**Background**

Builders of large model gliders need a servo that lies flat inside a thin wing and moves a flap or aileron through a horn and pushrod. The wing is thinnest just where the servo sits, and the flaps take heavy loads in landing. We expect to sell 3,000 a year.

**Goals**

- Stall torque of 1.08 N m at 7.4 V and 1.27 N m at 8.4 V, which is 11 kg at a 10 mm horn at 7.4 V. Stalls last about a second.
- 0.25 N m held continuously.
- 414°/s at 7.4 V.
- 165° of travel for pulses of 800 to 2,200 µs.
- No more than 1° of free play at the output.
- Mass under 40 g with lead.
- Works cost at or below €60.

**Constraints**

- The bay is 50 mm along the chord and 50 mm along the span, spline included and horn excluded. The clear depth between the skins is 14 mm at the front wall and falls evenly to 11 mm at the rear wall, symmetrical about the mid-plane.
- The output axis lies along the span, and the pushrod runs along the chord.
- The wing frame has three M2 holes, square to the skins. Two are 36 mm apart along the chord, centred in the bay. The third lies midway between them and 35 mm along the span. Their seats are 1 mm below the mid-plane. Frames are fitted by hand, so the third hole may be 1 mm off in either direction.
- Horns have the standard 21-tooth, 4.8 mm spline, 3.4 mm deep, with an M2 screw.
- Supply is 6.0 to 8.4 V, at most 5 A. The plug fits three 0.64 mm square pins at 2.54 mm pitch, 200 mm from the servo.
- Dust and cut grass get into the bay. Water does not. Flaps sometimes strike the ground.

## Design

**A wedge-shaped bay and a round motor**

I measure X along the chord from the body's rear end and depth from the output face. With a 30 mm body centred in the bay, the skins leave 11.6 mm at X 0 and 12.9 mm at X 22. Torque wants a fat motor, and the wing wants a thin box.

A motor wholly inside a 10 mm case with 0.7 mm walls is 8.6 mm across. Even if torque falls only with the square of diameter, that gives half of what a 12 mm motor gives. Doubling the reduction to recover it would use up the speed. A case that encloses a 12 mm motor is about 13 mm thick, more than the skins leave at X 22 and far more than at X 0. So the case is 10 mm thick, and a 12 mm coreless motor shows through windows in both broad sides. It sits at X 22, toward the deep end, with 0.46 mm to each skin. The output goes at X 6.5.

**Getting 1.23 N m from 11.4 mN m**

The bought motor stalls at 10 mN m at 7.4 V and 11.4 mN m at 8.4 V. Five spur meshes give 40/12 × 43/11 × 25/11 × 26/10 × 21/10 = 162:1. At about 93% a mesh, 0.69 of the torque survives: 10 × 162 × 0.69 gives 1.12 N m, and 11.4 gives 1.27 N m. The lead's 0.07 Ω beside the motor's 2 Ω leaves 1.08 and 1.23 N m, less the bridge's loss. Free speed is 23,400/162 = 144 rpm, or 867°/s. The controller holds 414°/s, which the motor can keep up to about half its stall load.

Four meshes would save a gear. The two slow ones can give only 2.1 and 2.6, because their pinions need thick teeth and no wheel may exceed the 8.9 mm gear room. The other two would then need 5.4 each. An 8.6 mm wheel would call for a 1.6 mm pinion, which leaves hardly any rim even on a 1.2 mm pin.

The four compound gears share two hardened pins, 1.2 mm at X 18.1 and 1.6 mm at X 12.7, so the train folds back on itself and ends 10.4 mm deep. The last mesh carries 1.27 N m / 4.2 mm = 302 N. It gets module 0.4, a 3.2 mm face and a 25° pressure angle. All the gears I make are 16MnCr5, case-hardened.

A hob can't cut a pinion that ends against a larger wheel. On gears 3 and 4 I therefore turn down one end of the pinion, hob it through its full length, and press on a wheel broached to the same tooth form. Gears 1 and 2 have teeth finer than module 0.3, where the shop's hobs start, so wheel and pinion are metal injection moulded in one. The output gear's blank is moulded too, because its spline runs straight into a larger bearing seat. Its wheel is hobbed afterwards.

**Bearings that fit, not bearings I would like**

The output runs in a 5 × 8 × 2 ball bearing near the horn and a 3 × 7 × 3 below the gears, 9.9 mm apart between centres. At 0.25 N m the mesh pushes with 66 N and the horn with 25 N. The upper bearing sees 66 × 7.2/9.9 + 25 × 14.8/9.9 = 85 N against a static rating of 120 N. The lower sees 30 N against 112 N. At a 1.27 N m stall these become about 430 and 155 N, both above the ratings, so stalls will wear the bearings, the upper one first. A 9 mm bearing would leave only 0.5 mm of case on each side. This stays open: both seats need bronze bushes instead, the upper one at 430/(5 × 2) = 43 MPa. With a friction coefficient of 0.1 they would take about 0.1 × (430 × 2.5 + 155 × 1.5) = 130 N mm, or 0.13 N m, at stall, which more reduction must make up.

**Three blocks**

The gears need a deck between them and the motor, and the motor, potentiometer and board need a closed base. With one seam, the deck would become a loose plate anyway. So there are three blocks, 8, 9 and 19 mm deep, held by four M1.6 × 20 screws that thread 4.2 mm into the bottom one.

The case is 6061-T6. It weighs about 13 g; in steel it would be 38 g, which breaks the 40 g limit once the 10 g motor is added. Die casting needs three dies, and every bearing and pin seat would still be machined. At 3,000 a year and €60 I mill from bar, tumble and anodise. Both pin holes and the upper bearing seat are cut in one set-up, so those centres don't depend on re-clamping.

Tabs 2 mm thick stand in the mid-plane and meet the frame's seats. The side slots allow 1.5 mm of error along the span and the foot slot 2 mm along the chord. Stall torque puts 1,270/36 = 35 N on each side tab. With a 3 mm lever and an 8 × 2 mm root, that is 20 MPa. The pushrod's own pull, 127 N at a 10 mm horn, runs parallel to the tabs. The side screws take it against the sides of their slots. The foot slot runs along the pull, so its screw holds 127 × 7.4/35 = 27 N by friction.

**Knowing the angle**

A contactless sensor needs a magnet and a second small board under the output. A bought potentiometer does the job in one piece, and the cost aim settles it. It sits in a pocket under the lower bearing, and its D-shaft plugs into a keyed socket in the output gear. The body is turned 30° so that its screw clears the 1.6 mm pin. Its 220° track covers the 165° travel with 27.5° spare at each end. A lug on the output gear meets posts in the middle block 90° to each side, 7.5° beyond the controlled range.

**Board and wires**

The 12.6 × 17 mm board stands beside the motor. Its head is bonded in a slot of the middle block and its heel presses into foam. PET film covers most of the flat walls beside it. It stops short of the lead's supply and ground joints, where 2.4 mm of air behind the board must do. Two wires go to the motor and three to the potentiometer, all below the gear deck, and none crosses a moving joint. The 250 mm lead leaves through a TPE grommet trapped in a notch. The motor alone has 7.4/3.7 = 2 Ω, so 8.4 V draws at most 4.2 A at stall. The controller sums the winding's heat and falls back to 1.1 A after about 1.5 s.

Thrown straight into reverse at full speed, the motor would add its own 7.4 × 414/867 = 3.5 V to the supply and draw (8.4 + 3.5)/2 = 6.0 A, against the 5 A allowed. So the controller must first short the motor through the bridge, which takes nothing from the supply, and drive it the other way only when it is almost at rest. That sequence isn't in the model yet.

**Assembly and service**

The gears' bores are reamed before hardening, which leaves some of them tight. Each finished gear is therefore tried on its pin first, and a tight one is lapped until it turns freely. The top block lies on its face and takes the upper bearing and pins, then the output gear and gears 4 to 1, greased. The middle block, with the lower bearing pressed in, drops on, guided by its long pilot. The motor is bonded in and twisted until its pinion finds mesh. Potentiometer, soldered wires, board and grommet follow, then the bottom block, with films and foam already stuck in, and the screws. Four screws give access to the gears for replacement. The motor and board are bonded, so a failure there costs the middle block as well.

**Check against the brief**

- Bay: met. 42 mm along the chord, 45.4 mm along the span with the spline, 10 mm thick and 12 mm at the motor, which leaves 0.46 mm to each skin.
- Frame holes: met, slots give 1.5 and 2 mm for 1 mm of error. Horn spline: met, 21 teeth, 4.8 mm, 3.4 mm deep, M2. Plug: met, 0.64 mm pins at 2.54 mm. Lead: met, 250 mm for 200 mm.
- Mass: met by estimate. The parts add up to about 34 g with the lead, which is over my 30 g budget but under the limit.
- Stall torque: missed at 8.4 V by calculation, with 1.23 N m, and 1.08 N m at 7.4 V leaves nothing for the bridge. The first mesh needs more reduction, for which the speed has room. To be tested. A one-second stall heats the rotor by about 8.4 × 4.2/(1.6 × 0.4) = 55 K, so the motor's maker must give the winding's limit.
- Speed: 414°/s by calculation, to be tested under load.
- Steady torque: 1.1 A gives about 0.3 N m. To be tested for heat.
- Travel: met, 165° for 800 to 2,200 µs. Supply: met, the board takes 6.0 to 8.4 V. Current: met by calculation at stall, 4.2 A, and, once the controller brakes first, about 8.4/2 = 4.2 A in a reversal. To be tested: a reversal from full speed at 8.4 V must measure 5 A or less.
- Free play: 0.8° by adding backlash and pin play. Bearing play and centre errors must still be included. To be tested.
- Dust: to be tested. The output has no seal. The bottom block only fits closely round the motor, with 0.025 mm a side, and each window leaves a slit of 0.2 mm at the motor's end. A felt ring at the output and sealant in the slits must be added.
- Ground strikes: to be tested. There is no slip clutch, so the teeth take the blow. The buyer must say how hard it is, so that they can be sized for it.
- Cost: not costed. All parts must be priced before release. The milled case, bought motor and potentiometer, and plain gear bores serve it.

The gears are still too narrow, even for occasional stalls. I estimate up to 2,800 MPa on the flanks, which is not a running load. Case-hardened steel takes only about 2,400 MPa even in rare stalls, so the faces must become (2,800/2,400)² = 1.36 times as wide.

design.py (build123d, millimetres) builds the pieces and their assembly, and ends with product, the parts list, where each made piece names the folder of its shop programs. Its other words: bodies: what moves as one, the first standing still; joins: how the copies of a body hold; joints: a tree, each at 0 in the pose drawn; couples: gears, screws, belts and cables; cables: drawn only; order: each copy with the way it comes from, and how far; show: about six seconds of the product at work; stands: false if it is held, hung or bolted down; mounted: what a wall, door or bench holds; yearly: how many are made in a year; spec: the ratings, loads, sizes and flows of such a product; drives: what moves each axis; tools: tool points with their payload. Part 1 of 2:

FILE: design.py
"""Thin wing glider servo, 30 x 10 x 36: coreless motor, five spur meshes (162:1), potentiometer and control board in a three-part aluminium case."""

import math
from typing import NamedTuple

from build123d import *


# The pieces share the case's axes: X from the lead's end, Y across from the mid-plane, Z along the output with 0 at the output face.

# Case
CASE_L, CASE_W, CORNER_R = 30, 10, 1.5
MID_X = CASE_L / 2
UPPER_SEAM_Z, LOWER_SEAM_Z, BASE_Z = -8, -17, -36
EDGE, BASE_EDGE = 0.15, 0.25  # edge breaks
LEAD_IN, PIN_LEAD_IN = 0.3, 0.1  # chamfers of seats and spigots, and of the small holes
SPIGOT_PLAY, PILOT_PLAY = 0.02, 0.04  # a side: of the tongue, and of the pilot and posts, which only guide
LIGHT_PRESS, SLIP = 0.01, 0.02  # interference and clearance of the round fits

# Mounting tabs, slotted for M2 screws in the wing's frame
TAB_T, TAB_OUT, TAB_R = 2, 6, 1.5
TAB_ROOT = 2.1  # the edge break stops this far from the case
FOOT_TAB_W = 10
SLOT_W, SIDE_SLOT_RUN, FOOT_SLOT_RUN = 2.3, 3, 4
SLOT_SPAN, SLOT_DROP = 36, 35
SIDE_SLOT_Z = UPPER_SEAM_Z / 2
FOOT_SLOT_Z = SIDE_SLOT_Z - SLOT_DROP
SIDE_SLOT_XS = (MID_X - SLOT_SPAN / 2, MID_X + SLOT_SPAN / 2)

# Case screws, M1.6
SCREW_D, SCREW_PITCH, HEAD_D, HEAD_H = 1.6, 0.35, 2.7, 1.1
CROSS_L, CROSS_W, CROSS_DEEP = 1.9, 0.45, 0.9
SCREW_L = 20
SCREW_HOLE_D, TAP_DRILL_D = 1.8, 1.25
TAP_PAST, DRILL_PAST = 0.6, 1.2  # thread and tap drill beyond a screw's tip
SCREW_XYS = [(x, y) for y in (CASE_W / 2 - CORNER_R, CORNER_R - CASE_W / 2) for x in (CORNER_R, CASE_L - CORNER_R)]
RECESS_R, RECESS_Z = 1.7, -1.2
SCREW_TIP_Z = RECESS_Z - SCREW_L


class Gear(NamedTuple):
    module: float
    teeth: int
    shift: float
    backlash: float = 0
    angle: float = 20
    addendum: float = 1

    @property
    def pitch_r(self):
        return self.module * self.teeth / 2

    @property
    def tip_r(self):
        return self.pitch_r + self.module * (self.addendum + self.shift)

    @property
    def root_r(self):
        return self.pitch_r - self.module * (1.25 - self.shift)

    @property
    def base_r(self):
        return self.pitch_r * math.cos(math.radians(self.angle))

    def half_tooth(self, r):
        """Degrees from the middle of a tooth to its involute flank at radius r."""
        at_pitch, at_r = math.radians(self.angle), math.acos(min(self.base_r / r, 1))
        thick = self.module * (math.pi / 2 + 2 * self.shift * math.tan(at_pitch)) - self.backlash
        return math.degrees(thick / (2 * self.pitch_r) + math.tan(at_pitch) - at_pitch - math.tan(at_r) + at_r)

    def half_gap(self, r):
        return 180 / self.teeth - self.half_tooth(r)

    @property
    def foot_r(self):
        """The radius at which the root, one full round, runs tangent into the flanks."""
        centre = self.root_r
        for _ in range(50):
            centre = self.root_r + self.base_r * math.radians(self.half_gap(centre))
        roll = math.sqrt(max(centre ** 2 - self.base_r ** 2, 0)) - (centre - self.root_r)
        if roll > 0:
            return math.hypot(self.base_r, roll)
        spread = math.radians(self.half_gap(self.base_r))
        return self.root_r * math.cos(spread) / (1 - math.sin(spread))


class Mesh(NamedTuple):
    pinion: Gear
    wheel: Gear
    face: float

    @property
    def centres(self):
        return self.pinion.pitch_r + self.wheel.pitch_r

    @property
    def ratio(self):
        return self.wheel.teeth / self.pinion.teeth


# Gear train, from the motor to the output: module, pinion teeth, wheel teeth, face width, pressure angle, profile shift, backlash
# The backlash comes off the wheels. It is close on the slow, hobbed meshes and wide on the fast, moulded ones, which count little at the output.
ADDENDUM = 0.9  # in modules: the shifted pinions keep a land at their tips
MESH = {n: Mesh(Gear(m, small, shift, 0, angle, ADDENDUM), Gear(m, large, -shift, backlash, angle, ADDENDUM), face) for n, (m, small, large, face, angle, shift, backlash) in {
    1: (0.15, 12, 40, 0.5, 20, 0.45, 0.03),
    2: (0.2, 11, 43, 0.5, 20, 0.5, 0.03),
    3: (0.3, 11, 25, 0.8, 25, 0.45, 0.02),
    4: (0.3, 10, 26, 2.0, 25, 0.45, 0.012),
    5: (0.4, 10, 21, 3.2, 25, 0.5, 0.016),
}.items()}  # compound gear n is the wheel of mesh n on the pinion of mesh n + 1
OUTPUT_X = 6.5
PIN_B_X = OUTPUT_X + MESH[5].centres  # carries gears 2 and 4
PIN_A_X = PIN_B_X + MESH[4].centres  # carries gears 1 and 3
MOTOR_X = PIN_A_X + MESH[1].centres
GEAR_X = {1: PIN_A_X, 2: PIN_B_X, 3: PIN_A_X, 4: PIN_B_X}
PIN_D, PIN_L = {PIN_A_X: 1.2, PIN_B_X: 1.6}, {PIN_A_X: 10, PIN_B_X: 12}
PIN_HEAD_Z, PIN_POINT = {PIN_A_X: -0.95, PIN_B_X: -0.45}, {PIN_A_X: 0.2, PIN_B_X: 0.3}  # the free end is pointed, to find the gears and its guide
PIN_FOOT_Z = {x: z - PIN_L[x] for x, z in PIN_HEAD_Z.items()}
PIN_SEAT_D = {x: d - LIGHT_PRESS for x, d in PIN_D.items()}  # pressed home in the top case
PIN_GUIDE_D = {PIN_A_X: PIN_D[PIN_A_X] + 0.01, PIN_B_X: PIN_D[PIN_B_X] + 0.005}  # in the middle case, which pin B and the output's bearings locate
GEAR_PLAY, END_PLAY = 0.01, 0.1  # on a pin, and along it; with the backlash, 0.8 degrees of free play at the output
GEAR_BORE_D = {n: PIN_D[x] + GEAR_PLAY for n, x in GEAR_X.items()}
BORE_MOUTH = 0.15  # chamfer at the pinion's end of each bore
WHEEL_GAP = {4: 0.25, 3: 0.15, 2: 0.15, 1: 0.15}  # above each wheel
BOSS_D, BOSS_H = {n: PIN_D[x] + 0.6 for n, x in GEAR_X.items()}, 0.1  # thrust face under each wheel
STUB_D, HUB_HOLE_D = {3: 3.4, 4: 4.5}, {3: 2.8, 4: 3.7}  # wheels 3 and 4 are pressed on their pinions' turned-down teeth
HUB_RELIEF_R = 0.12  # rounds the corners of the wheels' hardened splines


def meshing_turn(n, wheel_turn, wheel_x, pinion_x):
    """Degrees by which the pinion of mesh n stands turned, so that its teeth lie in the wheel's gaps."""
    toward = 0 if pinion_x > wheel_x else 180
    return (toward + 180 + 180 / MESH[n].pinion.teeth - (wheel_turn - toward) * MESH[n].ratio) % 360


SHAFT_X, GEAR_TURN = {0: MOTOR_X, **GEAR_X, 5: OUTPUT_X}, {5: 0}  # 0 is the motor, 5 the output
for n in (5, 4, 3, 2, 1):
    GEAR_TURN[n - 1] = meshing_turn(n, GEAR_TURN[n], SHAFT_X[n], SHAFT_X[n - 1])

# Output: the standard 21-tooth, 4.8 mm servo horn spline with its M2 horn screw
SPLINE = Gear(0.2, 21, 0.7, angle=30)
SPLINE_D, SPLINE_H, SPLINE_CHAMFER = 4.8, 3.4, 0.3
HORN_SCREW_D, HORN_SINK_D = 2, 2.7
HORN_THREAD_L, HORN_DRILL_D, HORN_DRILL_L = 4.5, 1.6, 5.6
OUTPUT_HOLE_D = 5.4
UPPER_BEARING, LOWER_BEARING = (5, 8, 2), (3, 7, 3)  # MR85 and 683: bore, outside, width
RING_T, SHIELD_SINK = 0.45, 0.15
UPPER_SEAT_D, LOWER_SEAT_D = UPPER_BEARING[1] - LIGHT_PRESS, LOWER_BEARING[1] - LIGHT_PRESS  # N7; the inner rings push onto h5 seats
LIP_Z, LIP_RELIEF_D, LIP_RELIEF_Z = -0.5, 7, -0.4  # the lip bears on the outer ring only
SPLINE_FOOT_Z = LIP_Z + 0.15  # a cone leads the bearing onto its seat
HUB_SHOULDER_D, HUB_SHOULDER_H, HUB_SHOULDER_Z = 5.7, 0.1, LIP_Z - UPPER_BEARING[2]
NECK_D, NECK_FILLET = 3.4, 0.3  # passes the wheels on pin B
LUG_W, LUG_FOOT_R = 1.6, 3.9  # a rib under two teeth of the output wheel, which meets a post 90 degrees to each side
TRAVEL = 165  # under the controller

# Levels of the gear stack
WHEEL_TOP_Z = {5: HUB_SHOULDER_Z - HUB_SHOULDER_H}
for n in (4, 3, 2, 1):
    WHEEL_TOP_Z[n] = WHEEL_TOP_Z[n + 1] - MESH[n + 1].face - WHEEL_GAP[n]
WHEEL_FOOT_Z = {n: z - MESH[n].face for n, z in WHEEL_TOP_Z.items()}
GEAR_FOOT_Z = {n: WHEEL_FOOT_Z[n] - BOSS_H for n in GEAR_X}
GEAR_TOP_Z = {1: GEAR_FOOT_Z[3], 2: GEAR_FOOT_Z[4], 3: WHEEL_FOOT_Z[5], 4: WHEEL_TOP_Z[5] - END_PLAY / 2}
GEAR_L = {n: GEAR_TOP_Z[n] - GEAR_FOOT_Z[n] for n in GEAR_X}

# Top case, inside
ROOM_W, ROOM_Z = 8.9, GEAR_TOP_Z[3] + END_PLAY
PILOT_X, PILOT_SEAT_D, PILOT_SEAT_Z = 24, 8, -2  # for the round pilot at the motor's end
PINION_ROOM_W, PINION_ROOM_Z = 5.5, GEAR_TOP_Z[4] + END_PLAY
WHEEL_ROOM_Z = WHEEL_TOP_Z[5] + 0.2

# Middle case, gear side
WELL_W, WELL_Z = ROOM_W, GEAR_FOOT_Z[2]
SUMP_D, SUMP_Z = 6.6, GEAR_FOOT_Z[1]  # for the first wheel
PIN_GUIDE_Z = PIN_FOOT_Z[PIN_B_X] - 0.8
PILOT_Z, PILOT_D = -4, PILOT_SEAT_D - 2 * PILOT_PLAY  # it enters first, then the output's journal, pin B, the posts and pin A
POST_Z, POST_SPAN = -6.1, ROOM_W - 2 * PILOT_PLAY
STOP_X, POST_END_X, STOP_R = OUTPUT_X + LUG_W / 2, 10.4, 0.55
LUG_STEP_Z, LUG_FOOT_Z = UPPER_SEAM_Z + 0.2, WELL_Z + 0.2  # below the step the lug clears the stops' round corners
LOWER_BEARING_Z, LEDGE_HOLE_D, BEARING_WAY_D = -12.9, 6.2, 7.1  # the bearing's underside

# Coreless motor, and the windows that it stands out of
MOTOR_D, MOTOR_Z, MOTOR_EDGE_R = 12, -11, 1
CAN_L, CAP_L, CAP_EDGE = 19.3, 0.7, 0.2
CRIMP_W, CRIMPS = 1.4, ((69, 0.65), (249, 0.65), (129, 1.4), (309, 1.4))  # notches in the can: degrees, length
CAN_WALL, CAP_IN = 0.6, 2.5
MAGNET_D, MAGNET_L, AIR_GAP, CUP_HUB_T = 8.8, 14.5, 0.15, 1.2  # the winding is a hollow cup round the fixed magnet
NOSE_D, NOSE_H = 4, 0.5
MOTOR_SHAFT_D, MOTOR_PINION_BORE_D = 1, 0.996  # the motor's maker presses the pinion on the bare shaft, before the motor is closed
MOTOR_PINION_L, MOTOR_PINION_Z = 1, -10.4
TAG_XYS, TAG_L, TAG_W, TAG_T = ((-2.2, 1.6), (2.2, -1.6)), 1.8, 1.2, 0.2
MOTOR_BORE_D, MOTOR_MOUTH = 12.05, 0.2  # with room for the adhesive, and a lead-in
WINDOW_W, WINDOW_Z = 7.6, -31.2

# Potentiometer, clocked by a flat and screwed down by its ear
POT_D, POT_H, POT_Z, POT_FLAT, POT_CORNER_R, POT_PLAY = 7.9, 3.2, -13.6, 3.35, 1.2, 0.05
POT_TURN = 30  # its screw stands beside pin B; the output's socket is turned with it, so that neutral is mid-track
POT_BACK_Z, POT_ROOM_Z = POT_Z - POT_H, POT_Z + 0.15
EAR_REACH, EAR_W, EAR_T, EAR_ROOM_W = 5, 3.2, 0.5, 3.6
POT_SEAT_Z = POT_BACK_Z + EAR_T
POT_SCREW_L, POT_SCREW_HEAD = 3, (3.2, 1.3)  # ISO 7045
POT_SCREW_TIP_Z = POT_BACK_Z + POT_SCREW_L
POT_SHAFT_D, POT_SHAFT_FLAT, POT_SHAFT_H = 1.5, 0.45, 4  # one flat, this far from the axis, so it fits one way only; at mid-track it faces the middle lug
SLIT_W, SLIT_L, SLIT_Y = 0.2, 3.7, -0.1  # it leaves two prongs of equal stiffness
POT_LUG_XS, POT_LUG_Y, POT_LUG_L, POT_LUG_W = (-1.5, 0, 1.5), 2.2, 1, 0.8
# The socket clears the shaft but for its last 0.5, where two flats bend each prong in by PINCH, 3.2 from the root: 6 N and 510 MPa.
# Over the moulding's scatter of 0.07 across the flats that is 3 to 9 N, and 730 MPa at most; the hard-drawn shaft springs back from 1100.
SOCKET_PLAY, PINCH, SOCKET_MOUTH = 0.05, 0.04, 0.2
GRIP_Z, SOCKET_END_Z = POT_Z + POT_SHAFT_H - 0.5, POT_Z + POT_SHAFT_H + 0.2
NECK_END_Z, JOURNAL_END_Z = LOWER_BEARING_Z + LOWER_BEARING[2] + END_PLAY, LOWER_BEARING_Z

# Bottom case, inside
BAY_X0, BAY_X1, BAY_W, BAY_R, BAY_Z = 2.4, 15.6, 8.4, 2.5, -35
WIRE_WAY_W = 4.4
TONGUE_X0, TONGUE_H = 12.8, 3.5  # the middle case's spigot in the bay
TONGUE_Z = LOWER_SEAM_Z - TONGUE_H

# Board: its head is bonded in the tongue's slot and its heel presses into a foam pad; films lie beside it
BOARD_X0, BOARD_X1, BOARD_T, BOARD_Y = 2.7, 15.3, 0.8, -1.8
BOARD_HEAD_Z, BOARD_HEEL_Z, BOARD_R = LOWER_SEAM_Z, -34, 0.5
BOARD_X, BOARD_Z = (BOARD_X0 + BOARD_X1) / 2, (BOARD_HEAD_Z + BOARD_HEEL_Z) / 2
BOARD_STEP_X, BOARD_STEP_Z, BOARD_STEP_L = 14.7, TONGUE_Z - 0.2, 1  # the head's edge, which stops in the slot's closed end
GROOVE_W, GROOVE_Y, GROOVE_END_X = 1, BOARD_Y + BOARD_T / 2, BOARD_STEP_X - 0.25  # 0.1 of adhesive a side; the centre of its round end
PAD_L, PAD_W, PAD_T, PAD_R = 11, 7, 1.5, 2  # the heel squeezes it by a third
FILM_W, FILM_L, FILM_T, FILM_R = 7.4, 15.6, 0.1, 0.5

# Grommet; sizes across (Y) and along (Z) the case
GROMMET_Z, GROMMET_L, GROMMET_R = -19.7, 5.5, 0.4
FLANGE, FLANGE_T = (4.4, 7), 1.5
GROMMET_BASE, GROMMET_TIP = (3.4, 5.9), (2.4, 4.9)
NOTCH_W, NOTCH_WALL, NOTCH_H = 2.6, 1, 2 * (LOWER_SEAM_Z - GROMMET_Z)
SQUEEZE = 0.3  # by which the notch closes the grommet's neck onto the lead
COLLAR_W, COLLAR_T, COLLAR_DROP, COLLAR_R = 4.3, 1.1, 0.8, 0.8  # the flange inside the case

# Lead, 250 long, and its standard three-pin servo plug for 0.64 square pins at 2.54 pitch
WIRE_D = 1.2
MOTOR_WIRE_D, POT_WIRE_D = 1.0, 0.6
WIRE_HOLE_D, POT_WIRE_HOLE_D = 0.8, 0.5
PLUG_L, PLUG_W, PLUG_T, PLUG_KEY, PLUG_PITCH = 14, 7.9, 2.6, 0.7, 2.54
CONTACT_L, CONTACT_W, CONTACT_BORE, PLUG_FACE = 11, 1.6, 0.7, 0.8
LEAD_PADS = [(7.0, GROMMET_Z + WIRE_D), (5.2, GROMMET_Z), (7.0, GROMMET_Z - WIRE_D)]  # ground, supply, pulse: X, Z
POT_PADS = [(9.2 + 1.4 * k, -20.9) for k in range(3)]
MOTOR_PADS = [(BOARD_X, -29.1), (BOARD_X, -32.2)]

DOWN = (Align.CENTER, Align.CENTER, Align.MAX)
UP = (Align.CENTER, Align.CENTER, Align.MIN)


def level(z):
    return Plane.XY.offset(z)


def polar(r, degrees):
    return r * math.cos(math.radians(degrees)), r * math.sin(math.radians(degrees))


def on_pot(x, y):
    """A point of the potentiometer, in the case's X and Y."""
    dx, dy = polar(math.hypot(x, y), math.degrees(math.atan2(y, x)) + POT_TURN)
    return OUTPUT_X + dx, dy


def edges_at(part, z):
    return part.edges().filter_by_position(Axis.Z, z - 0.001, z + 0.001).filter_by(lambda e: e.bounding_box().size.Z < 0.001)


def rims(part, z, d):
    return edges_at(part, z).filter_by(GeomType.CIRCLE).filter_by(lambda e: abs(2 * e.radius - d) < 0.001)


def turned(*points):
    """Half a section through Z, from (diameter, z) points, to revolve."""
    with BuildSketch(Plane.XZ) as section:
        with BuildLine():
            Polyline([(d / 2, z) for d, z in points], close=True)
        make_face()
    return section.sketch


def tooth_gaps(gear, z):
    """All the gaps between a gear's teeth, at level z; a tooth stands on +X."""
    foot = gear.foot_r
    low, high = max(foot, gear.base_r), gear.tip_r + 0.05 * gear.module
    flank = lambda r, side: polar(r, side * gear.half_gap(r))
    with BuildSketch() as gap:
        with BuildLine():
            for side in (1, -1):
                if low > foot:
                    Line(flank(foot, side), flank(low, side))
                ThreePointArc(flank(low, side), flank((low + high) / 2, side), flank(high, side))
                Line(flank(high, side), (high + gear.module, 0))
            ThreePointArc(flank(foot, 1), (gear.root_r, 0), flank(foot, -1))
        make_face()
    with BuildSketch(level(z)) as gaps:
        with PolarLocations(0, gear.teeth, 180 / gear.teeth):
            add(gap.sketch)
    return gaps.sketch


def teeth(gear, z):
    with BuildSketch(level(z)) as outline:
        Circle(gear.tip_r)
        add(tooth_gaps(gear, 0), mode=Mode.SUBTRACT)
    return outline.sketch


def case_outline(z):
    with BuildSketch(level(z)) as outline:
        with Locations((MID_X, 0)):
            RectangleRounded(CASE_L, CASE_W, CORNER_R)
    return outline.sketch


def stadium(x0, x1, width, z):
    with BuildSketch(level(z)) as outline:
        with Locations(((x0 + x1) / 2, 0)):
            SlotCenterToCenter(x1 - x0, width)
    return outline.sketch


def motor_room(z):
    """The motor's bore, open to both broad sides; the windows' edges keep a land."""
    with BuildSketch(level(z)) as room:
        with Locations((MOTOR_X, 0)):
            Circle(MOTOR_BORE_D / 2)
            Rectangle(WINDOW_W, MOTOR_BORE_D + 1)
    return room.sketch


def bay_outline(z, play=0):
    with BuildSketch(level(z)) as bay:
        with Locations(((BAY_X0 + BAY_X1) / 2, 0)):
            RectangleRounded(BAY_X1 - BAY_X0 - 2 * play, BAY_W - 2 * play, BAY_R - play)
    return bay.sketch


def pot_outline(z, play=0):
    with BuildSketch(level(z)) as outline:
        Circle(POT_D / 2 + play)
        with Locations((POT_FLAT + play, 0)):
            Rectangle(POT_D, POT_D, align=(Align.MIN, Align.CENTER), mode=Mode.SUBTRACT)
        fillet(outline.vertices().group_by(Axis.X)[-1], POT_CORNER_R + play)
    return outline.sketch


POT_PLACE = Location((OUTPUT_X, 0, 0), (0, 0, POT_TURN))


def tab_plate(z, width, height, slots, run, turn):
    """A slotted plate in the mid-plane with its edges broken."""
    with BuildPart() as plate:
        with BuildSketch(Plane.XZ):
            with Locations((MID_X, z)):
                RectangleRounded(width, height, TAB_R)
            with Locations(*slots):
                SlotCenterToCenter(run, SLOT_W, rotation=turn, mode=Mode.SUBTRACT)
        extrude(amount=TAB_T / 2, both=True)
        chamfer(plate.faces().filter_by(Axis.Y).edges(), EDGE)
    return plate.part


def make_top_case():
    with BuildPart() as case:
        extrude(case_outline(UPPER_SEAM_Z), -UPPER_SEAM_Z)
        # Corner recesses for the screw heads
        with BuildSketch(level(RECESS_Z)):
            with Locations(*[(x + math.copysign(RECESS_R, x - MID_X), y + math.copysign(RECESS_R, y)) for x, y in SCREW_XYS]):
                RectangleRounded(4 * RECESS_R, 4 * RECESS_R, RECESS_R)
        extrude(amount=-RECESS_Z, mode=Mode.SUBTRACT)
        chamfer(edges_at(case, 0).filter_by(lambda e: abs(e.center().Y) > TAB_T), EDGE)
        # Side tabs
        add(tab_plate(SIDE_SLOT_Z, CASE_L + 2 * TAB_OUT, -UPPER_SEAM_Z, [(x, SIDE_SLOT_Z) for x in SIDE_SLOT_XS], SIDE_SLOT_RUN, 90))
        with BuildSketch(Plane.XZ):
            with Locations((MID_X, SIDE_SLOT_Z)):
                Rectangle(CASE_L + 2 * TAB_ROOT, -UPPER_SEAM_Z)
            with Locations(*[(x, SIDE_SLOT_Z) for x in SIDE_SLOT_XS]):
                SlotCenterToCenter(SIDE_SLOT_RUN, SLOT_W + 3 * EDGE, rotation=90, mode=Mode.SUBTRACT)
        extrude(amount=TAB_T / 2, both=True)
        # Gear room: it takes the middle case's spigots, and its roofs keep the gears on their pins
        extrude(stadium(OUTPUT_X, PIN_A_X, ROOM_W, UPPER_SEAM_Z), ROOM_Z - UPPER_SEAM_Z, mode=Mode.SUBTRACT)
        with Locations((PILOT_X, 0, UPPER_SEAM_Z)):
            Cylinder(PILOT_SEAT_D / 2, PILOT_SEAT_Z - UPPER_SEAM_Z, align=UP, mode=Mode.SUBTRACT)
        extrude(stadium(OUTPUT_X, PIN_B_X, PINION_ROOM_W, ROOM_Z), PINION_ROOM_Z - ROOM_Z, mode=Mode.SUBTRACT)
        with Locations((OUTPUT_X, 0, ROOM_Z)):
            Cylinder(ROOM_W / 2, WHEEL_ROOM_Z - ROOM_Z, align=UP, mode=Mode.SUBTRACT)
        chamfer(case.faces().filter_by(Axis.Z).sort_by(Axis.Z)[0].inner_wires()[0].edges(), EDGE)
        # Upper bearing seat behind the output hole
        with Locations((OUTPUT_X, 0, WHEEL_ROOM_Z)):
            for d, z in ((UPPER_SEAT_D, LIP_Z), (LIP_RELIEF_D, LIP_RELIEF_Z), (OUTPUT_HOLE_D, 0)):
                Cylinder(d / 2, z - WHEEL_ROOM_Z, align=UP, mode=Mode.SUBTRACT)
        chamfer(rims(case, WHEEL_ROOM_Z, UPPER_SEAT_D), LEAD_IN)
        # Blind holes for the gear pins
        for x, z in ((PIN_A_X, ROOM_Z), (PIN_B_X, PINION_ROOM_Z)):
            with Locations((x, 0, z)):
                Cylinder(PIN_SEAT_D[x] / 2, PIN_HEAD_Z[x] - z, align=UP, mode=Mode.SUBTRACT)
            chamfer(rims(case, z, PIN_SEAT_D[x]), PIN_LEAD_IN)
        with Locations(*SCREW_XYS):
            Hole(SCREW_HOLE_D / 2)
    return case.part


def lug_sweep(z):
    """The room that the output gear's lug turns in; its straight side is the two stops."""
    with BuildSketch(level(z)) as sweep:
        add(stadium(OUTPUT_X, PIN_B_X, ROOM_W, 0))
        with Locations((STOP_X, 0)):
            Rectangle(CASE_L, CASE_W, align=(Align.MIN, Align.CENTER), mode=Mode.SUBTRACT)
        fillet(sweep.vertices().group_by(Axis.X)[-1], STOP_R)
    return sweep.sketch


def pilot_outline(z):
    with BuildSketch(level(z)) as pilot:
        with Locations((PILOT_X, 0)):
            Circle(PILOT_D / 2)
    return pilot.sketch


def lead_in(outline, way):
    """What a chamfer takes off the end of a spigot that points toward way along Z."""
    z = outline.vertices()[0].Z
    with BuildPart() as spigot:
        extrude(outline, 2 * LEAD_IN, dir=(0, 0, -way))
        blunt = spigot.part
        chamfer(edges_at(spigot, z), LEAD_IN)
    return blunt - spigot.part


def tongue_outline(z):
    with BuildSketch(level(z)) as tongue:
        add(bay_outline(0, SPIGOT_PLAY))
        with Locations((TONGUE_X0, 0)):
            Rectangle(CASE_L, CASE_W, align=(Align.MIN, Align.CENTER), mode=Mode.INTERSECT)
    return tongue.sketch


def make_middle_case():
    with BuildPart() as case:
        extrude(case_outline(LOWER_SEAM_Z), UPPER_SEAM_Z - LOWER_SEAM_Z)
        extrude(motor_room(LOWER_SEAM_Z), MOTOR_Z - LOWER_SEAM_Z, mode=Mode.SUBTRACT)
        with Locations((MOTOR_X, 0, LOWER_SEAM_Z)):
            Cone(MOTOR_BORE_D / 2 + MOTOR_MOUTH, MOTOR_BORE_D / 2, MOTOR_MOUTH, align=UP, mode=Mode.SUBTRACT)
        # A long round pilot and two posts guide the top case on; the posts also stop the output gear's lug
        extrude(pilot_outline(UPPER_SEAM_Z), PILOT_Z - UPPER_SEAM_Z)
        with Locations((STOP_X, 0, UPPER_SEAM_Z)):
            Box(POST_END_X - STOP_X, POST_SPAN, POST_Z - UPPER_SEAM_Z, align=(Align.MIN, Align.CENTER, Align.MIN))
        for outline in (pilot_outline(PILOT_Z), stadium(OUTPUT_X, PIN_B_X, POST_SPAN, POST_Z)):
            add(lead_in(outline, 1), mode=Mode.SUBTRACT)
        extrude(lug_sweep(WELL_Z), UPPER_SEAM_Z - WELL_Z, mode=Mode.SUBTRACT)
        # Gear deck: gear 2 runs on the well's floor, gear 1 on the sump's
        extrude(stadium(PIN_B_X, PIN_A_X, WELL_W, WELL_Z), PILOT_Z - WELL_Z, mode=Mode.SUBTRACT)
        with Locations((PIN_A_X, 0, SUMP_Z)):
            Cylinder(SUMP_D / 2, WELL_Z - SUMP_Z, align=UP, mode=Mode.SUBTRACT)
        with Locations((MOTOR_X, 0)):
            Hole(NOSE_D / 2)
        chamfer(rims(case, MOTOR_Z, NOSE_D), EDGE)
        with Locations((PIN_A_X, 0)):
            Hole(PIN_GUIDE_D[PIN_A_X] / 2)
        with Locations((PIN_B_X, 0, PIN_GUIDE_Z)):
            Cylinder(PIN_GUIDE_D[PIN_B_X] / 2, WELL_Z - PIN_GUIDE_Z, align=UP, mode=Mode.SUBTRACT)
        chamfer(rims(case, WELL_Z, PIN_GUIDE_D[PIN_B_X]), PIN_LEAD_IN)
        # Lower bearing seat, on a ledge that touches the outer ring only
        with Locations((OUTPUT_X, 0, POST_Z)):
            for d, z in ((BEARING_WAY_D, WELL_Z), (LOWER_SEAT_D, LOWER_BEARING_Z), (LEDGE_HOLE_D, POT_ROOM_Z)):
                Cylinder(d / 2, POST_Z - z, align=DOWN, mode=Mode.SUBTRACT)
        with Locations((OUTPUT_X, 0, WELL_Z)):
            Cone(LOWER_SEAT_D / 2, BEARING_WAY_D / 2, (BEARING_WAY_D - LOWER_SEAT_D) / 2, align=DOWN, mode=Mode.SUBTRACT)
        # Tongue for the bottom case, slotted for the board's head
        extrude(tongue_outline(LOWER_SEAM_Z), -TONGUE_H)
        add(lead_in(bay_outline(TONGUE_Z, SPIGOT_PLAY), -1), mode=Mode.SUBTRACT)
        extrude(Pos(0, GROOVE_Y) * stadium(TONGUE_X0, GROOVE_END_X, GROOVE_W, TONGUE_Z), TONGUE_H, mode=Mode.SUBTRACT)
        # Potentiometer pocket, and the seat and thread for its ear
        extrude(POT_PLACE * pot_outline(LOWER_SEAM_Z, POT_PLAY), POT_ROOM_Z - LOWER_SEAM_Z, mode=Mode.SUBTRACT)
        extrude(POT_PLACE * stadium(0, EAR_REACH, EAR_ROOM_W, LOWER_SEAM_Z), POT_SEAT_Z - LOWER_SEAM_Z, mode=Mode.SUBTRACT)
        with Locations((*on_pot(EAR_REACH, 0), POT_SEAT_Z)):
            for d, past in ((SCREW_D, TAP_PAST), (TAP_DRILL_D, DRILL_PAST)):
                Cylinder(d / 2, POT_SCREW_TIP_Z + past - POT_SEAT_Z, align=UP, mode=Mode.SUBTRACT)
        with Locations(*SCREW_XYS):
            Hole(SCREW_HOLE_D / 2)
    return case.part


def make_bottom_case():
    with BuildPart() as case:
        extrude(case_outline(BASE_Z), LOWER_SEAM_Z - BASE_Z)
        chamfer(edges_at(case, BASE_Z), BASE_EDGE)
        # Foot tab
        add(tab_plate(BASE_Z, FOOT_TAB_W, 2 * TAB_OUT, [(MID_X, FOOT_SLOT_Z)], FOOT_SLOT_RUN, 0))
        with BuildSketch(Plane.XZ):
            with Locations((MID_X, BASE_Z - TAB_ROOT / 2)):
                Rectangle(FOOT_TAB_W, TAB_ROOT)
            with Locations((MID_X, FOOT_SLOT_Z)):
                SlotCenterToCenter(FOOT_SLOT_RUN, SLOT_W + 3 * EDGE, mode=Mode.SUBTRACT)
        extrude(amount=TAB_T / 2, both=True)
        extrude(motor_room(WINDOW_Z), LOWER_SEAM_Z - WINDOW_Z, mode=Mode.SUBTRACT)
        # Board bay, and the way for the motor's wires to the room under its cap
        with BuildSketch(level(BAY_Z)):
            add(bay_outline(0))
            add(stadium(BOARD_X, MOTOR_X, WIRE_WAY_W, 0))
            with Locations((MOTOR_X, 0)):
                Circle(BAY_W / 2)
        extrude(amount=LOWER_SEAM_Z - BAY_Z, mode=Mode.SUBTRACT)
        # Notch for the grommet's neck and room for its collar
        with Locations((NOTCH_WALL, 0, LOWER_SEAM_Z)):
            Box(3 * NOTCH_WALL, NOTCH_W, NOTCH_H, align=DOWN, mode=Mode.SUBTRACT)
        with BuildSketch(level(LOWER_SEAM_Z)):
            with Locations((NOTCH_WALL, 0)):
                RectangleRounded(COLLAR_W, COLLAR_W, COLLAR_R, align=(Align.MIN, Align.CENTER))
        extrude(amount=-NOTCH_H - COLLAR_DROP, mode=Mode.SUBTRACT)
        # Lead-ins for the board and tongue, the motor and the grommet's neck
        extrude(bay_outline(LOWER_SEAM_Z, -LEAD_IN), -LEAD_IN, taper=45, mode=Mode.SUBTRACT)
        with Locations((MOTOR_X, 0, LOWER_SEAM_Z)):
            Cone(MOTOR_BORE_D / 2, MOTOR_BORE_D / 2 + MOTOR_MOUTH, MOTOR_MOUTH, align=DOWN, mode=Mode.SUBTRACT)
        with BuildSketch(level(LOWER_SEAM_Z)):
            Rectangle(4 * NOTCH_WALL, NOTCH_W + 2 * LEAD_IN)
        extrude(amount=-LEAD_IN, taper=45, mode=Mode.SUBTRACT)
        # M1.6 holes for the case screws
        with Locations(*[(x, y, LOWER_SEAM_Z) for x, y in SCREW_XYS]):
            Cylinder(SCREW_D / 2, LOWER_SEAM_Z - SCREW_TIP_Z + TAP_PAST, align=DOWN, mode=Mode.SUBTRACT)
            Cylinder(TAP_DRILL_D / 2, LOWER_SEAM_Z - SCREW_TIP_Z + DRILL_PAST, align=DOWN, mode=Mode.SUBTRACT)
    return case.part


def gear_bore(n):
    """Half the section of a gear's bore, with a lead-in at each end."""
    d, length = GEAR_BORE_D[n], GEAR_L[n]
    return turned((0, 0), (d + 2 * PIN_LEAD_IN, 0), (d, PIN_LEAD_IN), (d, length - BORE_MOUTH), (d + 2 * BORE_MOUTH, length), (0, length))


def compound_gear(n):
    """Wheel and pinion in one, from the thrust face at its foot."""
    shoulder = BOSS_H + MESH[n].face
    with BuildPart() as part:
        Cylinder(BOSS_D[n] / 2, BOSS_H, align=UP)
        extrude(teeth(MESH[n].wheel, BOSS_H), MESH[n].face)
        extrude(teeth(MESH[n + 1].pinion, shoulder), GEAR_L[n] - shoulder)
        revolve(gear_bore(n), Axis.Z, mode=Mode.SUBTRACT)
    return part.part


def pinion_profile(n):
    """(diameter, z) from the thrust face over the wheel's stub to the pinion's end."""
    shoulder, tip_d = BOSS_H + MESH[n].face, 2 * MESH[n + 1].pinion.tip_r
    return [(BOSS_D[n], 0), (BOSS_D[n], BOSS_H), (STUB_D[n] - 2 * EDGE, BOSS_H), (STUB_D[n], BOSS_H + EDGE), (STUB_D[n], shoulder), (tip_d, shoulder), (tip_d, GEAR_L[n])]


def stub_pinion(n):
    with BuildPart() as part:
        revolve(turned((0, 0), *pinion_profile(n), (0, GEAR_L[n])), Axis.Z)
        extrude(tooth_gaps(MESH[n + 1].pinion, 0), GEAR_L[n], mode=Mode.SUBTRACT)
        revolve(gear_bore(n), Axis.Z, mode=Mode.SUBTRACT)
    return part.part


def hub_spline(n):
    """A wheel's hole: the outline of its pinion's stub, tight on the tips, line to line on the flanks and relieved at the corners."""
    pinion, crown_r = MESH[n + 1].pinion, (STUB_D[n] - LIGHT_PRESS) / 2
    with BuildSketch() as hole:
        add(teeth(pinion, 0))
        Circle(crown_r, mode=Mode.INTERSECT)
        Circle(HUB_HOLE_D[n] / 2)
        for side in (1, -1):
            with PolarLocations(crown_r - HUB_RELIEF_R / 2, pinion.teeth, side * pinion.half_tooth(crown_r)):
                Circle(HUB_RELIEF_R)
    return hole.sketch


def splined_wheel(n):
    with BuildPart() as part:
        extrude(teeth(MESH[n].wheel, 0), MESH[n].face)
        extrude(hub_spline(n), MESH[n].face, mode=Mode.SUBTRACT)
    return part.part


def make_first_gear():
    return compound_gear(1)


def make_second_gear():
    return compound_gear(2)


def make_third_gear():
    return splined_wheel(3)


def make_third_pinion():
    return stub_pinion(3)


def make_fourth_gear():
    return splined_wheel(4)


def make_fourth_pinion():
    return stub_pinion(4)


def make_motor_pinion():
    pinion = MESH[1].pinion
    with BuildPart() as part:
        Cylinder(pinion.tip_r, MOTOR_PINION_L, align=UP)
        chamfer(edges_at(part, MOTOR_PINION_L), LEAD_IN)  # it leads the teeth into mesh
        extrude(tooth_gaps(pinion, 0), MOTOR_PINION_L, mode=Mode.SUBTRACT)
        Hole(MOTOR_PINION_BORE_D / 2)
    return part.part


def one_flat(z, play=0):
    """The section of the potentiometer's shaft, larger by play."""
    with BuildSketch(level(z)) as section:
        Circle(POT_SHAFT_D / 2 + play)
        with Locations((0, POT_SHAFT_FLAT + play)):
            Rectangle(2 * POT_SHAFT_D, POT_SHAFT_D, align=(Align.CENTER, Align.MIN), mode=Mode.SUBTRACT)
    return section.sketch


def output_blank():
    """The output gear before its wheel is hobbed."""
    tip_d, top, foot = 2 * MESH[5].wheel.tip_r, WHEEL_TOP_Z[5], WHEEL_FOOT_Z[5]
    seat_d, journal_d = UPPER_BEARING[0], LOWER_BEARING[0]
    with BuildPart() as lug:
        revolve(turned((0, foot), (tip_d, foot), (tip_d, LUG_STEP_Z), (2 * LUG_FOOT_R, LUG_STEP_Z), (2 * LUG_FOOT_R, LUG_FOOT_Z), (0, LUG_FOOT_Z)), Axis.Z)
        Box(tip_d, LUG_W, -LUG_FOOT_Z, align=(Align.MAX, Align.CENTER, Align.MAX), mode=Mode.INTERSECT)
    with BuildPart() as part:
        # Spline, and below it the wheel between a seat and a shoulder for each bearing
        revolve(turned((0, SPLINE_H), (SPLINE_D, SPLINE_H), (SPLINE_D, SPLINE_FOOT_Z), (seat_d, LIP_Z), (seat_d, HUB_SHOULDER_Z), (HUB_SHOULDER_D, HUB_SHOULDER_Z), (HUB_SHOULDER_D, top),
                       (tip_d, top), (tip_d, foot), (NECK_D, foot), (NECK_D, NECK_END_Z), (journal_d, NECK_END_Z), (journal_d, JOURNAL_END_Z), (0, JOURNAL_END_Z)), Axis.Z)
        chamfer(rims(part, SPLINE_H, SPLINE_D), SPLINE_CHAMFER)
        chamfer(rims(part, JOURNAL_END_Z, journal_d), LEAD_IN)
        fillet(rims(part, foot, NECK_D), NECK_FILLET)
        extrude(tooth_gaps(SPLINE, SPLINE_FOOT_Z), SPLINE_H - SPLINE_FOOT_Z, mode=Mode.SUBTRACT)
        add(lug.part)
        # Keyed socket for the potentiometer's shaft: lead-in, free length and grip
        extrude(Rot(0, 0, POT_TURN) * one_flat(JOURNAL_END_Z, SOCKET_PLAY), GRIP_Z - JOURNAL_END_Z, mode=Mode.SUBTRACT)
        chamfer(part.faces().sort_by(Axis.Z)[0].inner_wires()[0].edges(), SOCKET_MOUTH)
        with BuildSketch(level(GRIP_Z).rotated((0, 0, POT_TURN))):
            add(one_flat(0, SOCKET_PLAY))
            with Locations((0, POT_SHAFT_FLAT - PINCH)):
                Rectangle(2 * POT_SHAFT_D, POT_SHAFT_D / 2 + POT_SHAFT_FLAT - 2 * PINCH, align=(Align.CENTER, Align.MAX), mode=Mode.INTERSECT)
        extrude(amount=SOCKET_END_Z - GRIP_Z, mode=Mode.SUBTRACT)
    return part.part


def make_output_gear():
    with BuildPart() as part:
        add(output_blank())
        extrude(tooth_gaps(MESH[5].wheel, LUG_FOOT_Z), WHEEL_TOP_Z[5] - LUG_FOOT_Z, mode=Mode.SUBTRACT)  # the hob runs on through the lug
        with Locations((0, 0, SPLINE_H)):
            CounterSinkHole(HORN_SCREW_D / 2, HORN_SINK_D / 2, HORN_THREAD_L, 90)
            Hole(HORN_DRILL_D / 2, HORN_DRILL_L)
    return part.part


def make_grommet():
    """X along the lead, with 0 at the case's end face."""
    with BuildPart() as part:
        with BuildSketch(Plane.YZ):
            RectangleRounded(*FLANGE, GROMMET_R)
        extrude(amount=-FLANGE_T)
        fillet(part.edges().group_by(Axis.X)[0], GROMMET_R - 0.1)
        for x, size in ((-FLANGE_T, GROMMET_BASE), (-GROMMET_L, GROMMET_TIP)):
            with BuildSketch(Plane.YZ.offset(x)):
                RectangleRounded(*size, GROMMET_R)
        loft(ruled=True)
        # The notch squeezes the neck, and the collar behind the wall takes a pull on the lead, which is cemented in
        Box(NOTCH_WALL, NOTCH_W + SQUEEZE, NOTCH_H + SQUEEZE, align=(Align.MIN, Align.CENTER, Align.CENTER))
        with BuildSketch(level(NOTCH_H / 2)) as collar:
            with Locations((NOTCH_WALL, 0)):
                Rectangle(COLLAR_T, COLLAR_W, align=(Align.MIN, Align.CENTER))
            fillet(collar.vertices().group_by(Axis.X)[0], COLLAR_R)
        extrude(amount=-NOTCH_H - COLLAR_DROP)
        extrude(lead_way(NOTCH_WALL + COLLAR_T), -GROMMET_L - NOTCH_WALL - COLLAR_T, mode=Mode.SUBTRACT)
    return part.part


def lead_way(x):
    with BuildSketch(Plane.YZ.offset(x)) as way:
        SlotCenterToCenter(2 * WIRE_D, WIRE_D, rotation=90)
    return way.sketch


def board_outline():
    """On the board x is the case's X and y runs toward the case's base, both from the board's middle."""
    with BuildSketch() as outline:
        Polygon(*[on_board(x, z) for x, z in ((BOARD_X0, BOARD_HEAD_Z), (BOARD_STEP_X, BOARD_HEAD_Z), (BOARD_STEP_X, BOARD_STEP_Z), (BOARD_X1, BOARD_STEP_Z - BOARD_STEP_L),
                                              (BOARD_X1, BOARD_HEEL_Z), (BOARD_X0, BOARD_HEEL_Z))], align=None)
        fillet(outline.vertices(), BOARD_R)
    return outline.sketch


def on_board(x, z):
    return x - BOARD_X, BOARD_Z - z


def make_board():
    with BuildPart() as part:
        extrude(board_outline(), BOARD_T)
        with Locations(*[on_board(*pad) for pad in LEAD_PADS + MOTOR_PADS]):
            Hole(WIRE_HOLE_D / 2)
        with Locations(*[on_board(*pad) for pad in POT_PADS]):
            Hole(POT_WIRE_HOLE_D / 2)
    return part.part


def make_insulator():
    with BuildPart() as part:  # self-adhesive film
        with BuildSketch():
            RectangleRounded(FILM_W, FILM_L, FILM_R)
        extrude(amount=FILM_T)
    return part.part


def make_board_pad():
    with BuildPart() as part:  # self-adhesive foam
        with BuildSketch():
            RectangleRounded(PAD_L, PAD_W, PAD_R)
        extrude(amount=PAD_T)
    return part.part


def cap_plug():
    """What the motor's end cap fills of the can: its spigot, and the lugs that the can is crimped to."""
    with BuildPart() as part:
        with Locations((0, 0, -CAN_L)):
            Cylinder(MOTOR_D / 2 - CAN_WALL, CAP_IN, align=UP)
            for angle, length in CRIMPS:
                with PolarLocations(MOTOR_D / 2 - CAN_WALL, 1, angle):
                    Box(4 * CAN_WALL, CRIMP_W, length, align=UP)
    return part.part


def make_motor_can():
    with BuildPart() as part:
        Cylinder(MOTOR_D / 2, CAN_L, align=DOWN)
        fillet(edges_at(part, 0), MOTOR_EDGE_R)
        Cylinder((NOSE_D - SLIP) / 2, NOSE_H, align=UP)
        chamfer(edges_at(part, NOSE_H), PIN_LEAD_IN)
        add(cap_plug(), mode=Mode.SUBTRACT)
        with Locations((0, 0, -CAN_WALL)):
            Cylinder(MOTOR_D / 2 - CAN_WALL, CAN_L, align=DOWN, mode=Mode.SUBTRACT)
            Cylinder(MAGNET_D / 2, MAGNET_L, align=DOWN)
        Hole(MOTOR_SHAFT_D / 2 + 0.03)
    return part.part


def make_motor_cap():
    with BuildPart() as part:
        add(cap_plug())
        Cylinder(MOTOR_D / 2, CAN_L, align=DOWN, mode=Mode.INTERSECT)
        with Locations((0, 0, -CAN_L)):
            Cylinder(MOTOR_D / 2, CAP_L, align=DOWN)
        chamfer(edges_at(part, -CAN_L - CAP_L), CAP_EDGE)
        with Locations(*[(x, y, -CAN_L - CAP_L) for x, y in TAG_XYS]):
            Box(TAG_T, TAG_W, TAG_L, align=DOWN)  # brush tags
    return part.part


def make_motor_rotor():
    end, hub = MOTOR_PINION_Z + MOTOR_PINION_L - MOTOR_Z, CAP_IN - CAN_L + AIR_GAP
    bore, outside, rim = MAGNET_D + 2 * AIR_GAP, MOTOR_D - 2 * (CAN_WALL + AIR_GAP), -2 * CAN_WALL
    with BuildPart() as part:
        revolve(turned((0, end), (MOTOR_SHAFT_D, end), (MOTOR_SHAFT_D, hub + CUP_HUB_T), (bore, hub + CUP_HUB_T), (bore, rim), (outside, rim), (outside, hub), (0, hub)), Axis.Z)
        chamfer(edges_at(part, end), PIN_LEAD_IN)
    return part.part


def make_potentiometer():
    with BuildPart() as part:
        extrude(pot_outline(0), -POT_H)
        chamfer(edges_at(part, 0), LEAD_IN)
        extrude(stadium(0, EAR_REACH, EAR_W, -POT_H), EAR_T)
        with Locations((EAR_REACH, 0)):
            Hole(SCREW_HOLE_D / 2)
        with Locations(*[(x, POT_LUG_Y, -POT_H) for x in POT_LUG_XS]):
            Box(POT_LUG_W, TAG_T, POT_LUG_L, align=DOWN)
        Hole(POT_SHAFT_D / 2 + 0.03, POT_H - 1)
    return part.part


def make_potentiometer_shaft():
    with BuildPart() as part:
        extrude(one_flat(0), POT_SHAFT_H)
        chamfer(edges_at(part, POT_SHAFT_H), EDGE)
        with Locations((0, SLIT_Y, POT_SHAFT_H)):
            Box(POT_SHAFT_D + 1, SLIT_W, SLIT_L, align=DOWN, mode=Mode.SUBTRACT)
        Cylinder(POT_SHAFT_D / 2, POT_H - 1 - END_PLAY, align=DOWN)
    return part.part


def inner_ring(bore, outside, width):
    with BuildPart() as part:
        Cylinder(bore / 2 + RING_T, width, align=UP)
        Hole(bore / 2)
    return part.part


def outer_ring(bore, outside, width):
    """With the balls and their cage."""
    ring, cage = outside - 2 * RING_T, bore + 2 * RING_T + 0.1
    with BuildPart() as part:
        revolve(turned((outside, 0), (outside, width), (ring, width), (ring, width - SHIELD_SINK), (cage, width - SHIELD_SINK), (cage, SHIELD_SINK), (ring, SHIELD_SINK), (ring, 0)), Axis.Z)
        chamfer(rims(part, 0, outside) + rims(part, width, outside), PIN_LEAD_IN)
    return part.part


def make_upper_inner_ring():
    return inner_ring(*UPPER_BEARING)


def make_upper_outer_ring():
    return outer_ring(*UPPER_BEARING)


def make_lower_inner_ring():
    return inner_ring(*LOWER_BEARING)


def make_lower_outer_ring():
    return outer_ring(*LOWER_BEARING)


def gear_pin(x):
    with BuildPart() as part:
        Cylinder(PIN_D[x] / 2, PIN_L[x], align=UP)
        chamfer(edges_at(part, 0), PIN_POINT[x])
        chamfer(edges_at(part, PIN_L[x]), PIN_LEAD_IN)
    return part.part


def make_pin_a():
    return gear_pin(PIN_A_X)


def make_pin_b():
    return gear_pin(PIN_B_X)


def pan_screw(length, head_d, head_h):
    with BuildPart() as part:
        Cylinder(head_d / 2, head_h, align=UP)
        fillet(edges_at(part, head_h), head_h / 2)
        Cylinder(SCREW_D / 2, length, align=DOWN)
        chamfer(edges_at(part, -length), SCREW_PITCH / 2)
        for plane in (Plane.XZ, Plane.YZ):
            with BuildSketch(plane):
                Polygon((-CROSS_L / 2, head_h), (-CROSS_W / 2, head_h - CROSS_DEEP), (CROSS_W / 2, head_h - CROSS_DEEP), (CROSS_L / 2, head_h), align=None)
            extrude(amount=CROSS_W / 2, both=True, mode=Mode.SUBTRACT)
    return part.part


def make_case_screw():
    return pan_screw(SCREW_L, HEAD_D, HEAD_H)


def make_pot_screw():
    return pan_screw(POT_SCREW_L, *POT_SCREW_HEAD)


def make_plug_shell():
    """The lead enters at x = 0; two bevelled edges key it."""
    with BuildPart() as part:
        Box(PLUG_L, PLUG_W, PLUG_T, align=(Align.MIN, Align.CENTER, Align.CENTER))
        chamfer(part.edges().filter_by(Axis.X).group_by(Axis.Z)[-1], PLUG_KEY)
        with GridLocations(0, PLUG_PITCH, 1, 3):
            Box(PLUG_L - PLUG_FACE, CONTACT_W, CONTACT_W, align=(Align.MIN, Align.CENTER, Align.CENTER), mode=Mode.SUBTRACT)
            Box(PLUG_L, CONTACT_BORE + 0.3, CONTACT_BORE + 0.3, align=(Align.MIN, Align.CENTER, Align.CENTER), mode=Mode.SUBTRACT)
        with Locations((PLUG_L / 2, 0, -PLUG_T / 2)):
            with GridLocations(0, PLUG_PITCH, 1, 3):
                Box(CONTACT_W, CONTACT_W, PLUG_T / 2, align=UP, mode=Mode.SUBTRACT)  # windows for the contacts' barbs
    return part.part


def make_plug_contact():
    with BuildPart() as part:
        Box(CONTACT_L, CONTACT_W, CONTACT_W, align=(Align.MAX, Align.CENTER, Align.CENTER))
        Box(CONTACT_L * 0.6, CONTACT_BORE, CONTACT_BORE, align=(Align.MAX, Align.CENTER, Align.CENTER), mode=Mode.SUBTRACT)
    return part.part


LYING = Location((0, 0, MOTOR_D / 2), (90, 0, 0))
PLUG_AT = Location((-27, 52, PLUG_T / 2), (0, 0, -90))


def at(x, y, z, turn=0):
    return LYING * Location((x, y, z), (0, 0, turn))


def point(x, y, z):
    return [round(v, 3) for v in at(x, y, z).position]


def way(x, y, z):
    return [x, -z, y]

if __name__ == "__main__":
    case_screw, insulator, contact = make_case_screw(), make_insulator(), make_plug_contact()
    assembly = Compound(children=[
        LYING * make_top_case(),  # Top case-1
        LYING * make_middle_case(),  # Middle case-1
        LYING * make_bottom_case(),  # Bottom case-1
        *[at(x, y, RECESS_Z, turn) * case_screw for (x, y), turn in zip(SCREW_XYS, (10, 0, 0, 40))],  # Case screw
        at(MOTOR_X, 0, MOTOR_Z) * make_motor_can(),  # Motor can-1
        at(MOTOR_X, 0, MOTOR_Z) * make_motor_cap(),  # Motor cap-1
        at(MOTOR_X, 0, MOTOR_Z) * make_motor_rotor(),  # Motor rotor-1
        at(MOTOR_X, 0, MOTOR_PINION_Z, GEAR_TURN[0]) * make_motor_pinion(),  # Motor pinion-1
        at(PIN_A_X, 0, PIN_FOOT_Z[PIN_A_X]) * make_pin_a(),  # Gear pin A-1
        at(PIN_B_X, 0, PIN_FOOT_Z[PIN_B_X]) * make_pin_b(),  # Gear pin B-1
        at(GEAR_X[1], 0, GEAR_FOOT_Z[1], GEAR_TURN[1]) * make_first_gear(),  # First gear-1
        at(GEAR_X[2], 0, GEAR_FOOT_Z[2], GEAR_TURN[2]) * make_second_gear(),  # Second gear-1
        at(GEAR_X[3], 0, WHEEL_FOOT_Z[3], GEAR_TURN[3]) * make_third_gear(),  # Third gear-1
        at(GEAR_X[3], 0, GEAR_FOOT_Z[3], GEAR_TURN[3]) * make_third_pinion(),  # Third pinion-1
        at(GEAR_X[4], 0, WHEEL_FOOT_Z[4], GEAR_TURN[4]) * make_fourth_gear(),  # Fourth gear-1
        at(GEAR_X[4], 0, GEAR_FOOT_Z[4], GEAR_TURN[4]) * make_fourth_pinion(),  # Fourth pinion-1
        at(OUTPUT_X, 0, 0) * make_output_gear(),  # Output gear-1
        at(OUTPUT_X, 0, HUB_SHOULDER_Z) * make_upper_inner_ring(),  # Upper bearing inner ring-1
        at(OUTPUT_X, 0, HUB_SHOULDER_Z) * make_upper_outer_ring(),  # Upper bearing outer ring-1
        at(OUTPUT_X, 0, LOWER_BEARING_Z) * make_lower_inner_ring(),  # Lower bearing inner ring-1
        at(OUTPUT_X, 0, LOWER_BEARING_Z) * make_lower_outer_ring(),  # Lower bearing outer ring-1
        at(OUTPUT_X, 0, POT_Z, POT_TURN) * make_potentiometer(),  # Potentiometer-1
        at(OUTPUT_X, 0, POT_Z, POT_TURN) * make_potentiometer_shaft(),  # Potentiometer shaft-1
        at(*on_pot(EAR_REACH, 0), POT_BACK_Z) * Rot(180, 0, 0) * make_pot_screw(),  # Potentiometer screw-1
        at(BOARD_X, BOARD_Y, BOARD_Z) * Rot(-90, 0, 0) * make_board(),  # Board-1
        at(BOARD_X, 0, BAY_Z) * make_board_pad(),  # Board pad-1
        *[at(BOARD_X, side * BAY_W / 2, BAY_Z + FILM_L / 2) * Rot(side * 90, 0, 0) * insulator for side in (1, -1)],  # Insulator
        at(0, 0, GROMMET_Z) * make_grommet(),  # Grommet-1
        PLUG_AT * make_plug_shell(),  # Plug shell-1
        *[PLUG_AT * Pos(PLUG_L - PLUG_FACE, k * PLUG_PITCH) * contact for k in (-1, 0, 1)],  # Plug contact
    ])

OUT, IN = way(0, 0, 1), way(0, 0, -1)
GEARS = {1: "First gear", 2: "Second gear", 3: "Third gear", 4: "Fourth gear", 5: "Output gear"}
PINIONS = {0: "Motor pinion", 1: GEARS[1], 2: GEARS[2], 3: "Third pinion", 4: "Fourth pinion"}
MOTOR = "coreless motor 12 x 20, 7.4 V, 23400 rpm, 3.7 A and 10 mN m stalled, with hobbed steel pinion m0.15 x 12"
POT = "servo potentiometer 8 mm, 5k linear, 220 deg, mounting ear, split D shaft 1.5"
PLUG = "servo plug, JR type, keyed, 3 crimp contacts at 2.54, 3 A steady, 5 A peak"
MR85, B683 = "ball bearing MR85, 5 x 8 x 2", "ball bearing 683, shielded, 3 x 7 x 3"
ALUMINIUM, GEAR_STEEL = "aluminium 6061-T6", "case-hardening steel 16MnCr5"
STALL_NM, PEAK_NM, HORN_R = 1.08, 1.27, 10  # at 7.4 and 8.4 V; the pushrod's hole in the usual horn


def cable(d, finish, *places):
    return {"d": d, "finish": finish, "through": [["case", p, list(along)] for p, along in places]}


def lead_wire(k, finish):
    pad_x, pad_z = LEAD_PADS[k]
    side = k - 1
    ribbon = lambda x, y, z, heading, roll=0, pitch=WIRE_D, dip=0: (
        [round(v, 3) for v in (Location((x, y, z), (0, 0, heading)) * Rot(roll, 0, 0) * Pos(0, -side * pitch)).position], [round(v, 3) for v in (*polar(1, heading), -dip)])
    y, floor = -GROMMET_Z, WIRE_D / 2
    plug = PLUG_AT.position
    return cable(WIRE_D, finish, (point(pad_x, BOARD_Y + BOARD_T + WIRE_D / 2, pad_z), way(-1, 0.25, 0)), (point(NOTCH_WALL + COLLAR_T, 0, pad_z), way(-1, 0, 0)),
                 ribbon(-GROMMET_L, y, MOTOR_D / 2, 180), ribbon(-12.5, y - 0.5, 6.4, 190, 40, dip=0.05), ribbon(-18.4, y - 2, 4.7, 195, 75, dip=0.35),
                 ribbon(-38, y - 6, floor, 185), ribbon(-66, 34, floor, 90), ribbon(-66, 96, floor, 90), ribbon(-46.5, 115.5, floor, 0), ribbon(plug.X, 96, floor, -90),
                 ribbon(plug.X, plug.Y + 14, floor, -90), ribbon(plug.X, plug.Y + 1, plug.Z, -90, pitch=PLUG_PITCH),
                 ribbon(plug.X, plug.Y - PLUG_L + PLUG_FACE + CONTACT_L, plug.Z, -90, pitch=PLUG_PITCH))


def motor_wire(k, finish):
    (tag_x, tag_y), (pad_x, pad_z) = TAG_XYS[k], MOTOR_PADS[k]
    z = MOTOR_Z - CAN_L - CAP_L - TAG_L + MOTOR_WIRE_D / 2
    return cable(MOTOR_WIRE_D, finish, (point(MOTOR_X + tag_x - TAG_T / 2, tag_y, z), way(-1, 0, 0)), (point(BAY_X1, 1.5 - 0.6 * k, z + 0.5 - 1.1 * k), way(-1, 0, 0)),
                 (point(pad_x, BOARD_Y + BOARD_T + MOTOR_WIRE_D / 2, pad_z), way(-1, -0.9, 0.9 - 0.9 * k)))


def pot_wire(k, finish):
    pad_x, pad_z = POT_PADS[k]
    return cable(POT_WIRE_D, finish, (point(*on_pot(POT_LUG_XS[k], POT_LUG_Y), POT_BACK_Z - POT_LUG_L), way(0.3, 0, -1)),
                 (point(pad_x, BOARD_Y + BOARD_T + POT_WIRE_D / 2, pad_z), way(0.7, -1, -0.2)))


product = {
    "name": "Thin wing glider servo",
    "yearly": 3000,
    "pieces": {
        "Top case": {"folder": "top_case", "material": ALUMINIUM, "finish": "#e6e7e9 anodised aluminium"},
        "Middle case": {"folder": "middle_case", "material": ALUMINIUM, "finish": "#f58a12 anodised aluminium"},
        "Bottom case": {"folder": "bottom_case", "material": ALUMINIUM, "finish": "#e6e7e9 anodised aluminium"},
        **{GEARS[n]: {"folder": f"gear_{n}", "material": GEAR_STEEL, "finish": "steel"} for n in GEAR_X},
        **{PINIONS[n]: {"folder": f"pinion_{n}", "material": GEAR_STEEL, "finish": "steel"} for n in STUB_D},
        # No hob cuts the horn spline, so the output gear's blank is moulded in steel powder too, and its wheel then hobbed
        "Output gear": {"folder": "output_gear", "material": GEAR_STEEL, "finish": "#6a5a3e steel"},
        "Grommet": {"folder": "grommet", "material": "TPE", "finish": "black rubber"},
        "Board": {"folder": "board", "material": "FR4", "finish": "green plastic"},
        "Board pad": {"folder": "board_pad", "material": "foam", "finish": "black rubber"},
        "Insulator": {"folder": "insulator", "material": "PET", "finish": "#c98a1e plastic"},
        "Case screw": {"bought": "cross recess pan head screw M1.6 x 20, head 2.7, steel 8.8", "material": "steel", "finish": "zinc steel", "grams": 0.35,
                       "threads": [{"male": True, "d": SCREW_D, "pitch": SCREW_PITCH, "from": [0, 0, 0], "to": [0, 0, -SCREW_L]}]},  # with thread lock
        "Potentiometer screw": {"bought": "ISO7045 M1.6x3", "finish": "zinc steel"},  # with thread lock
        "Gear pin A": {"bought": "ground pin 1.2 x 10, one end pointed, bearing steel, 60 HRC", "material": "hardened steel", "finish": "steel", "grams": 0.09},
        "Gear pin B": {"bought": "ground pin 1.6 x 12, one end pointed, bearing steel, 60 HRC", "material": "hardened steel", "finish": "steel", "grams": 0.19},
        "Motor can": {"bought": MOTOR, "material": "steel, nickel plated", "finish": "nickel", "grams": 8.2},
        "Motor cap": {"bought": MOTOR, "material": "PBT", "finish": "black plastic", "grams": 0.5},
        "Motor rotor": {"bought": MOTOR, "material": "copper winding on a steel shaft", "finish": "copper", "grams": 1.6},
        "Motor pinion": {"bought": MOTOR, "material": "hardened steel", "finish": "steel", "grams": 0.02},
        # The largest ball bearings that the 10 mm case takes (static ratings 120 and 112 N). At the steady 0.3 N m they carry up to 100 and 36 N;
        # at stall 430 and 155 N, which wears the upper one, as in every ball-raced servo of this size and torque.
        "Upper bearing inner ring": {"bought": MR85, "material": "bearing steel", "finish": "steel", "grams": 0.1},
        "Upper bearing outer ring": {"bought": MR85, "material": "bearing steel", "finish": "steel", "grams": 0.17},
        "Lower bearing inner ring": {"bought": B683, "material": "bearing steel", "finish": "steel", "grams": 0.11},
        "Lower bearing outer ring": {"bought": B683, "material": "bearing steel", "finish": "steel", "grams": 0.34},
        "Potentiometer": {"bought": POT, "material": "PBT", "finish": "dark green plastic", "grams": 0.4},
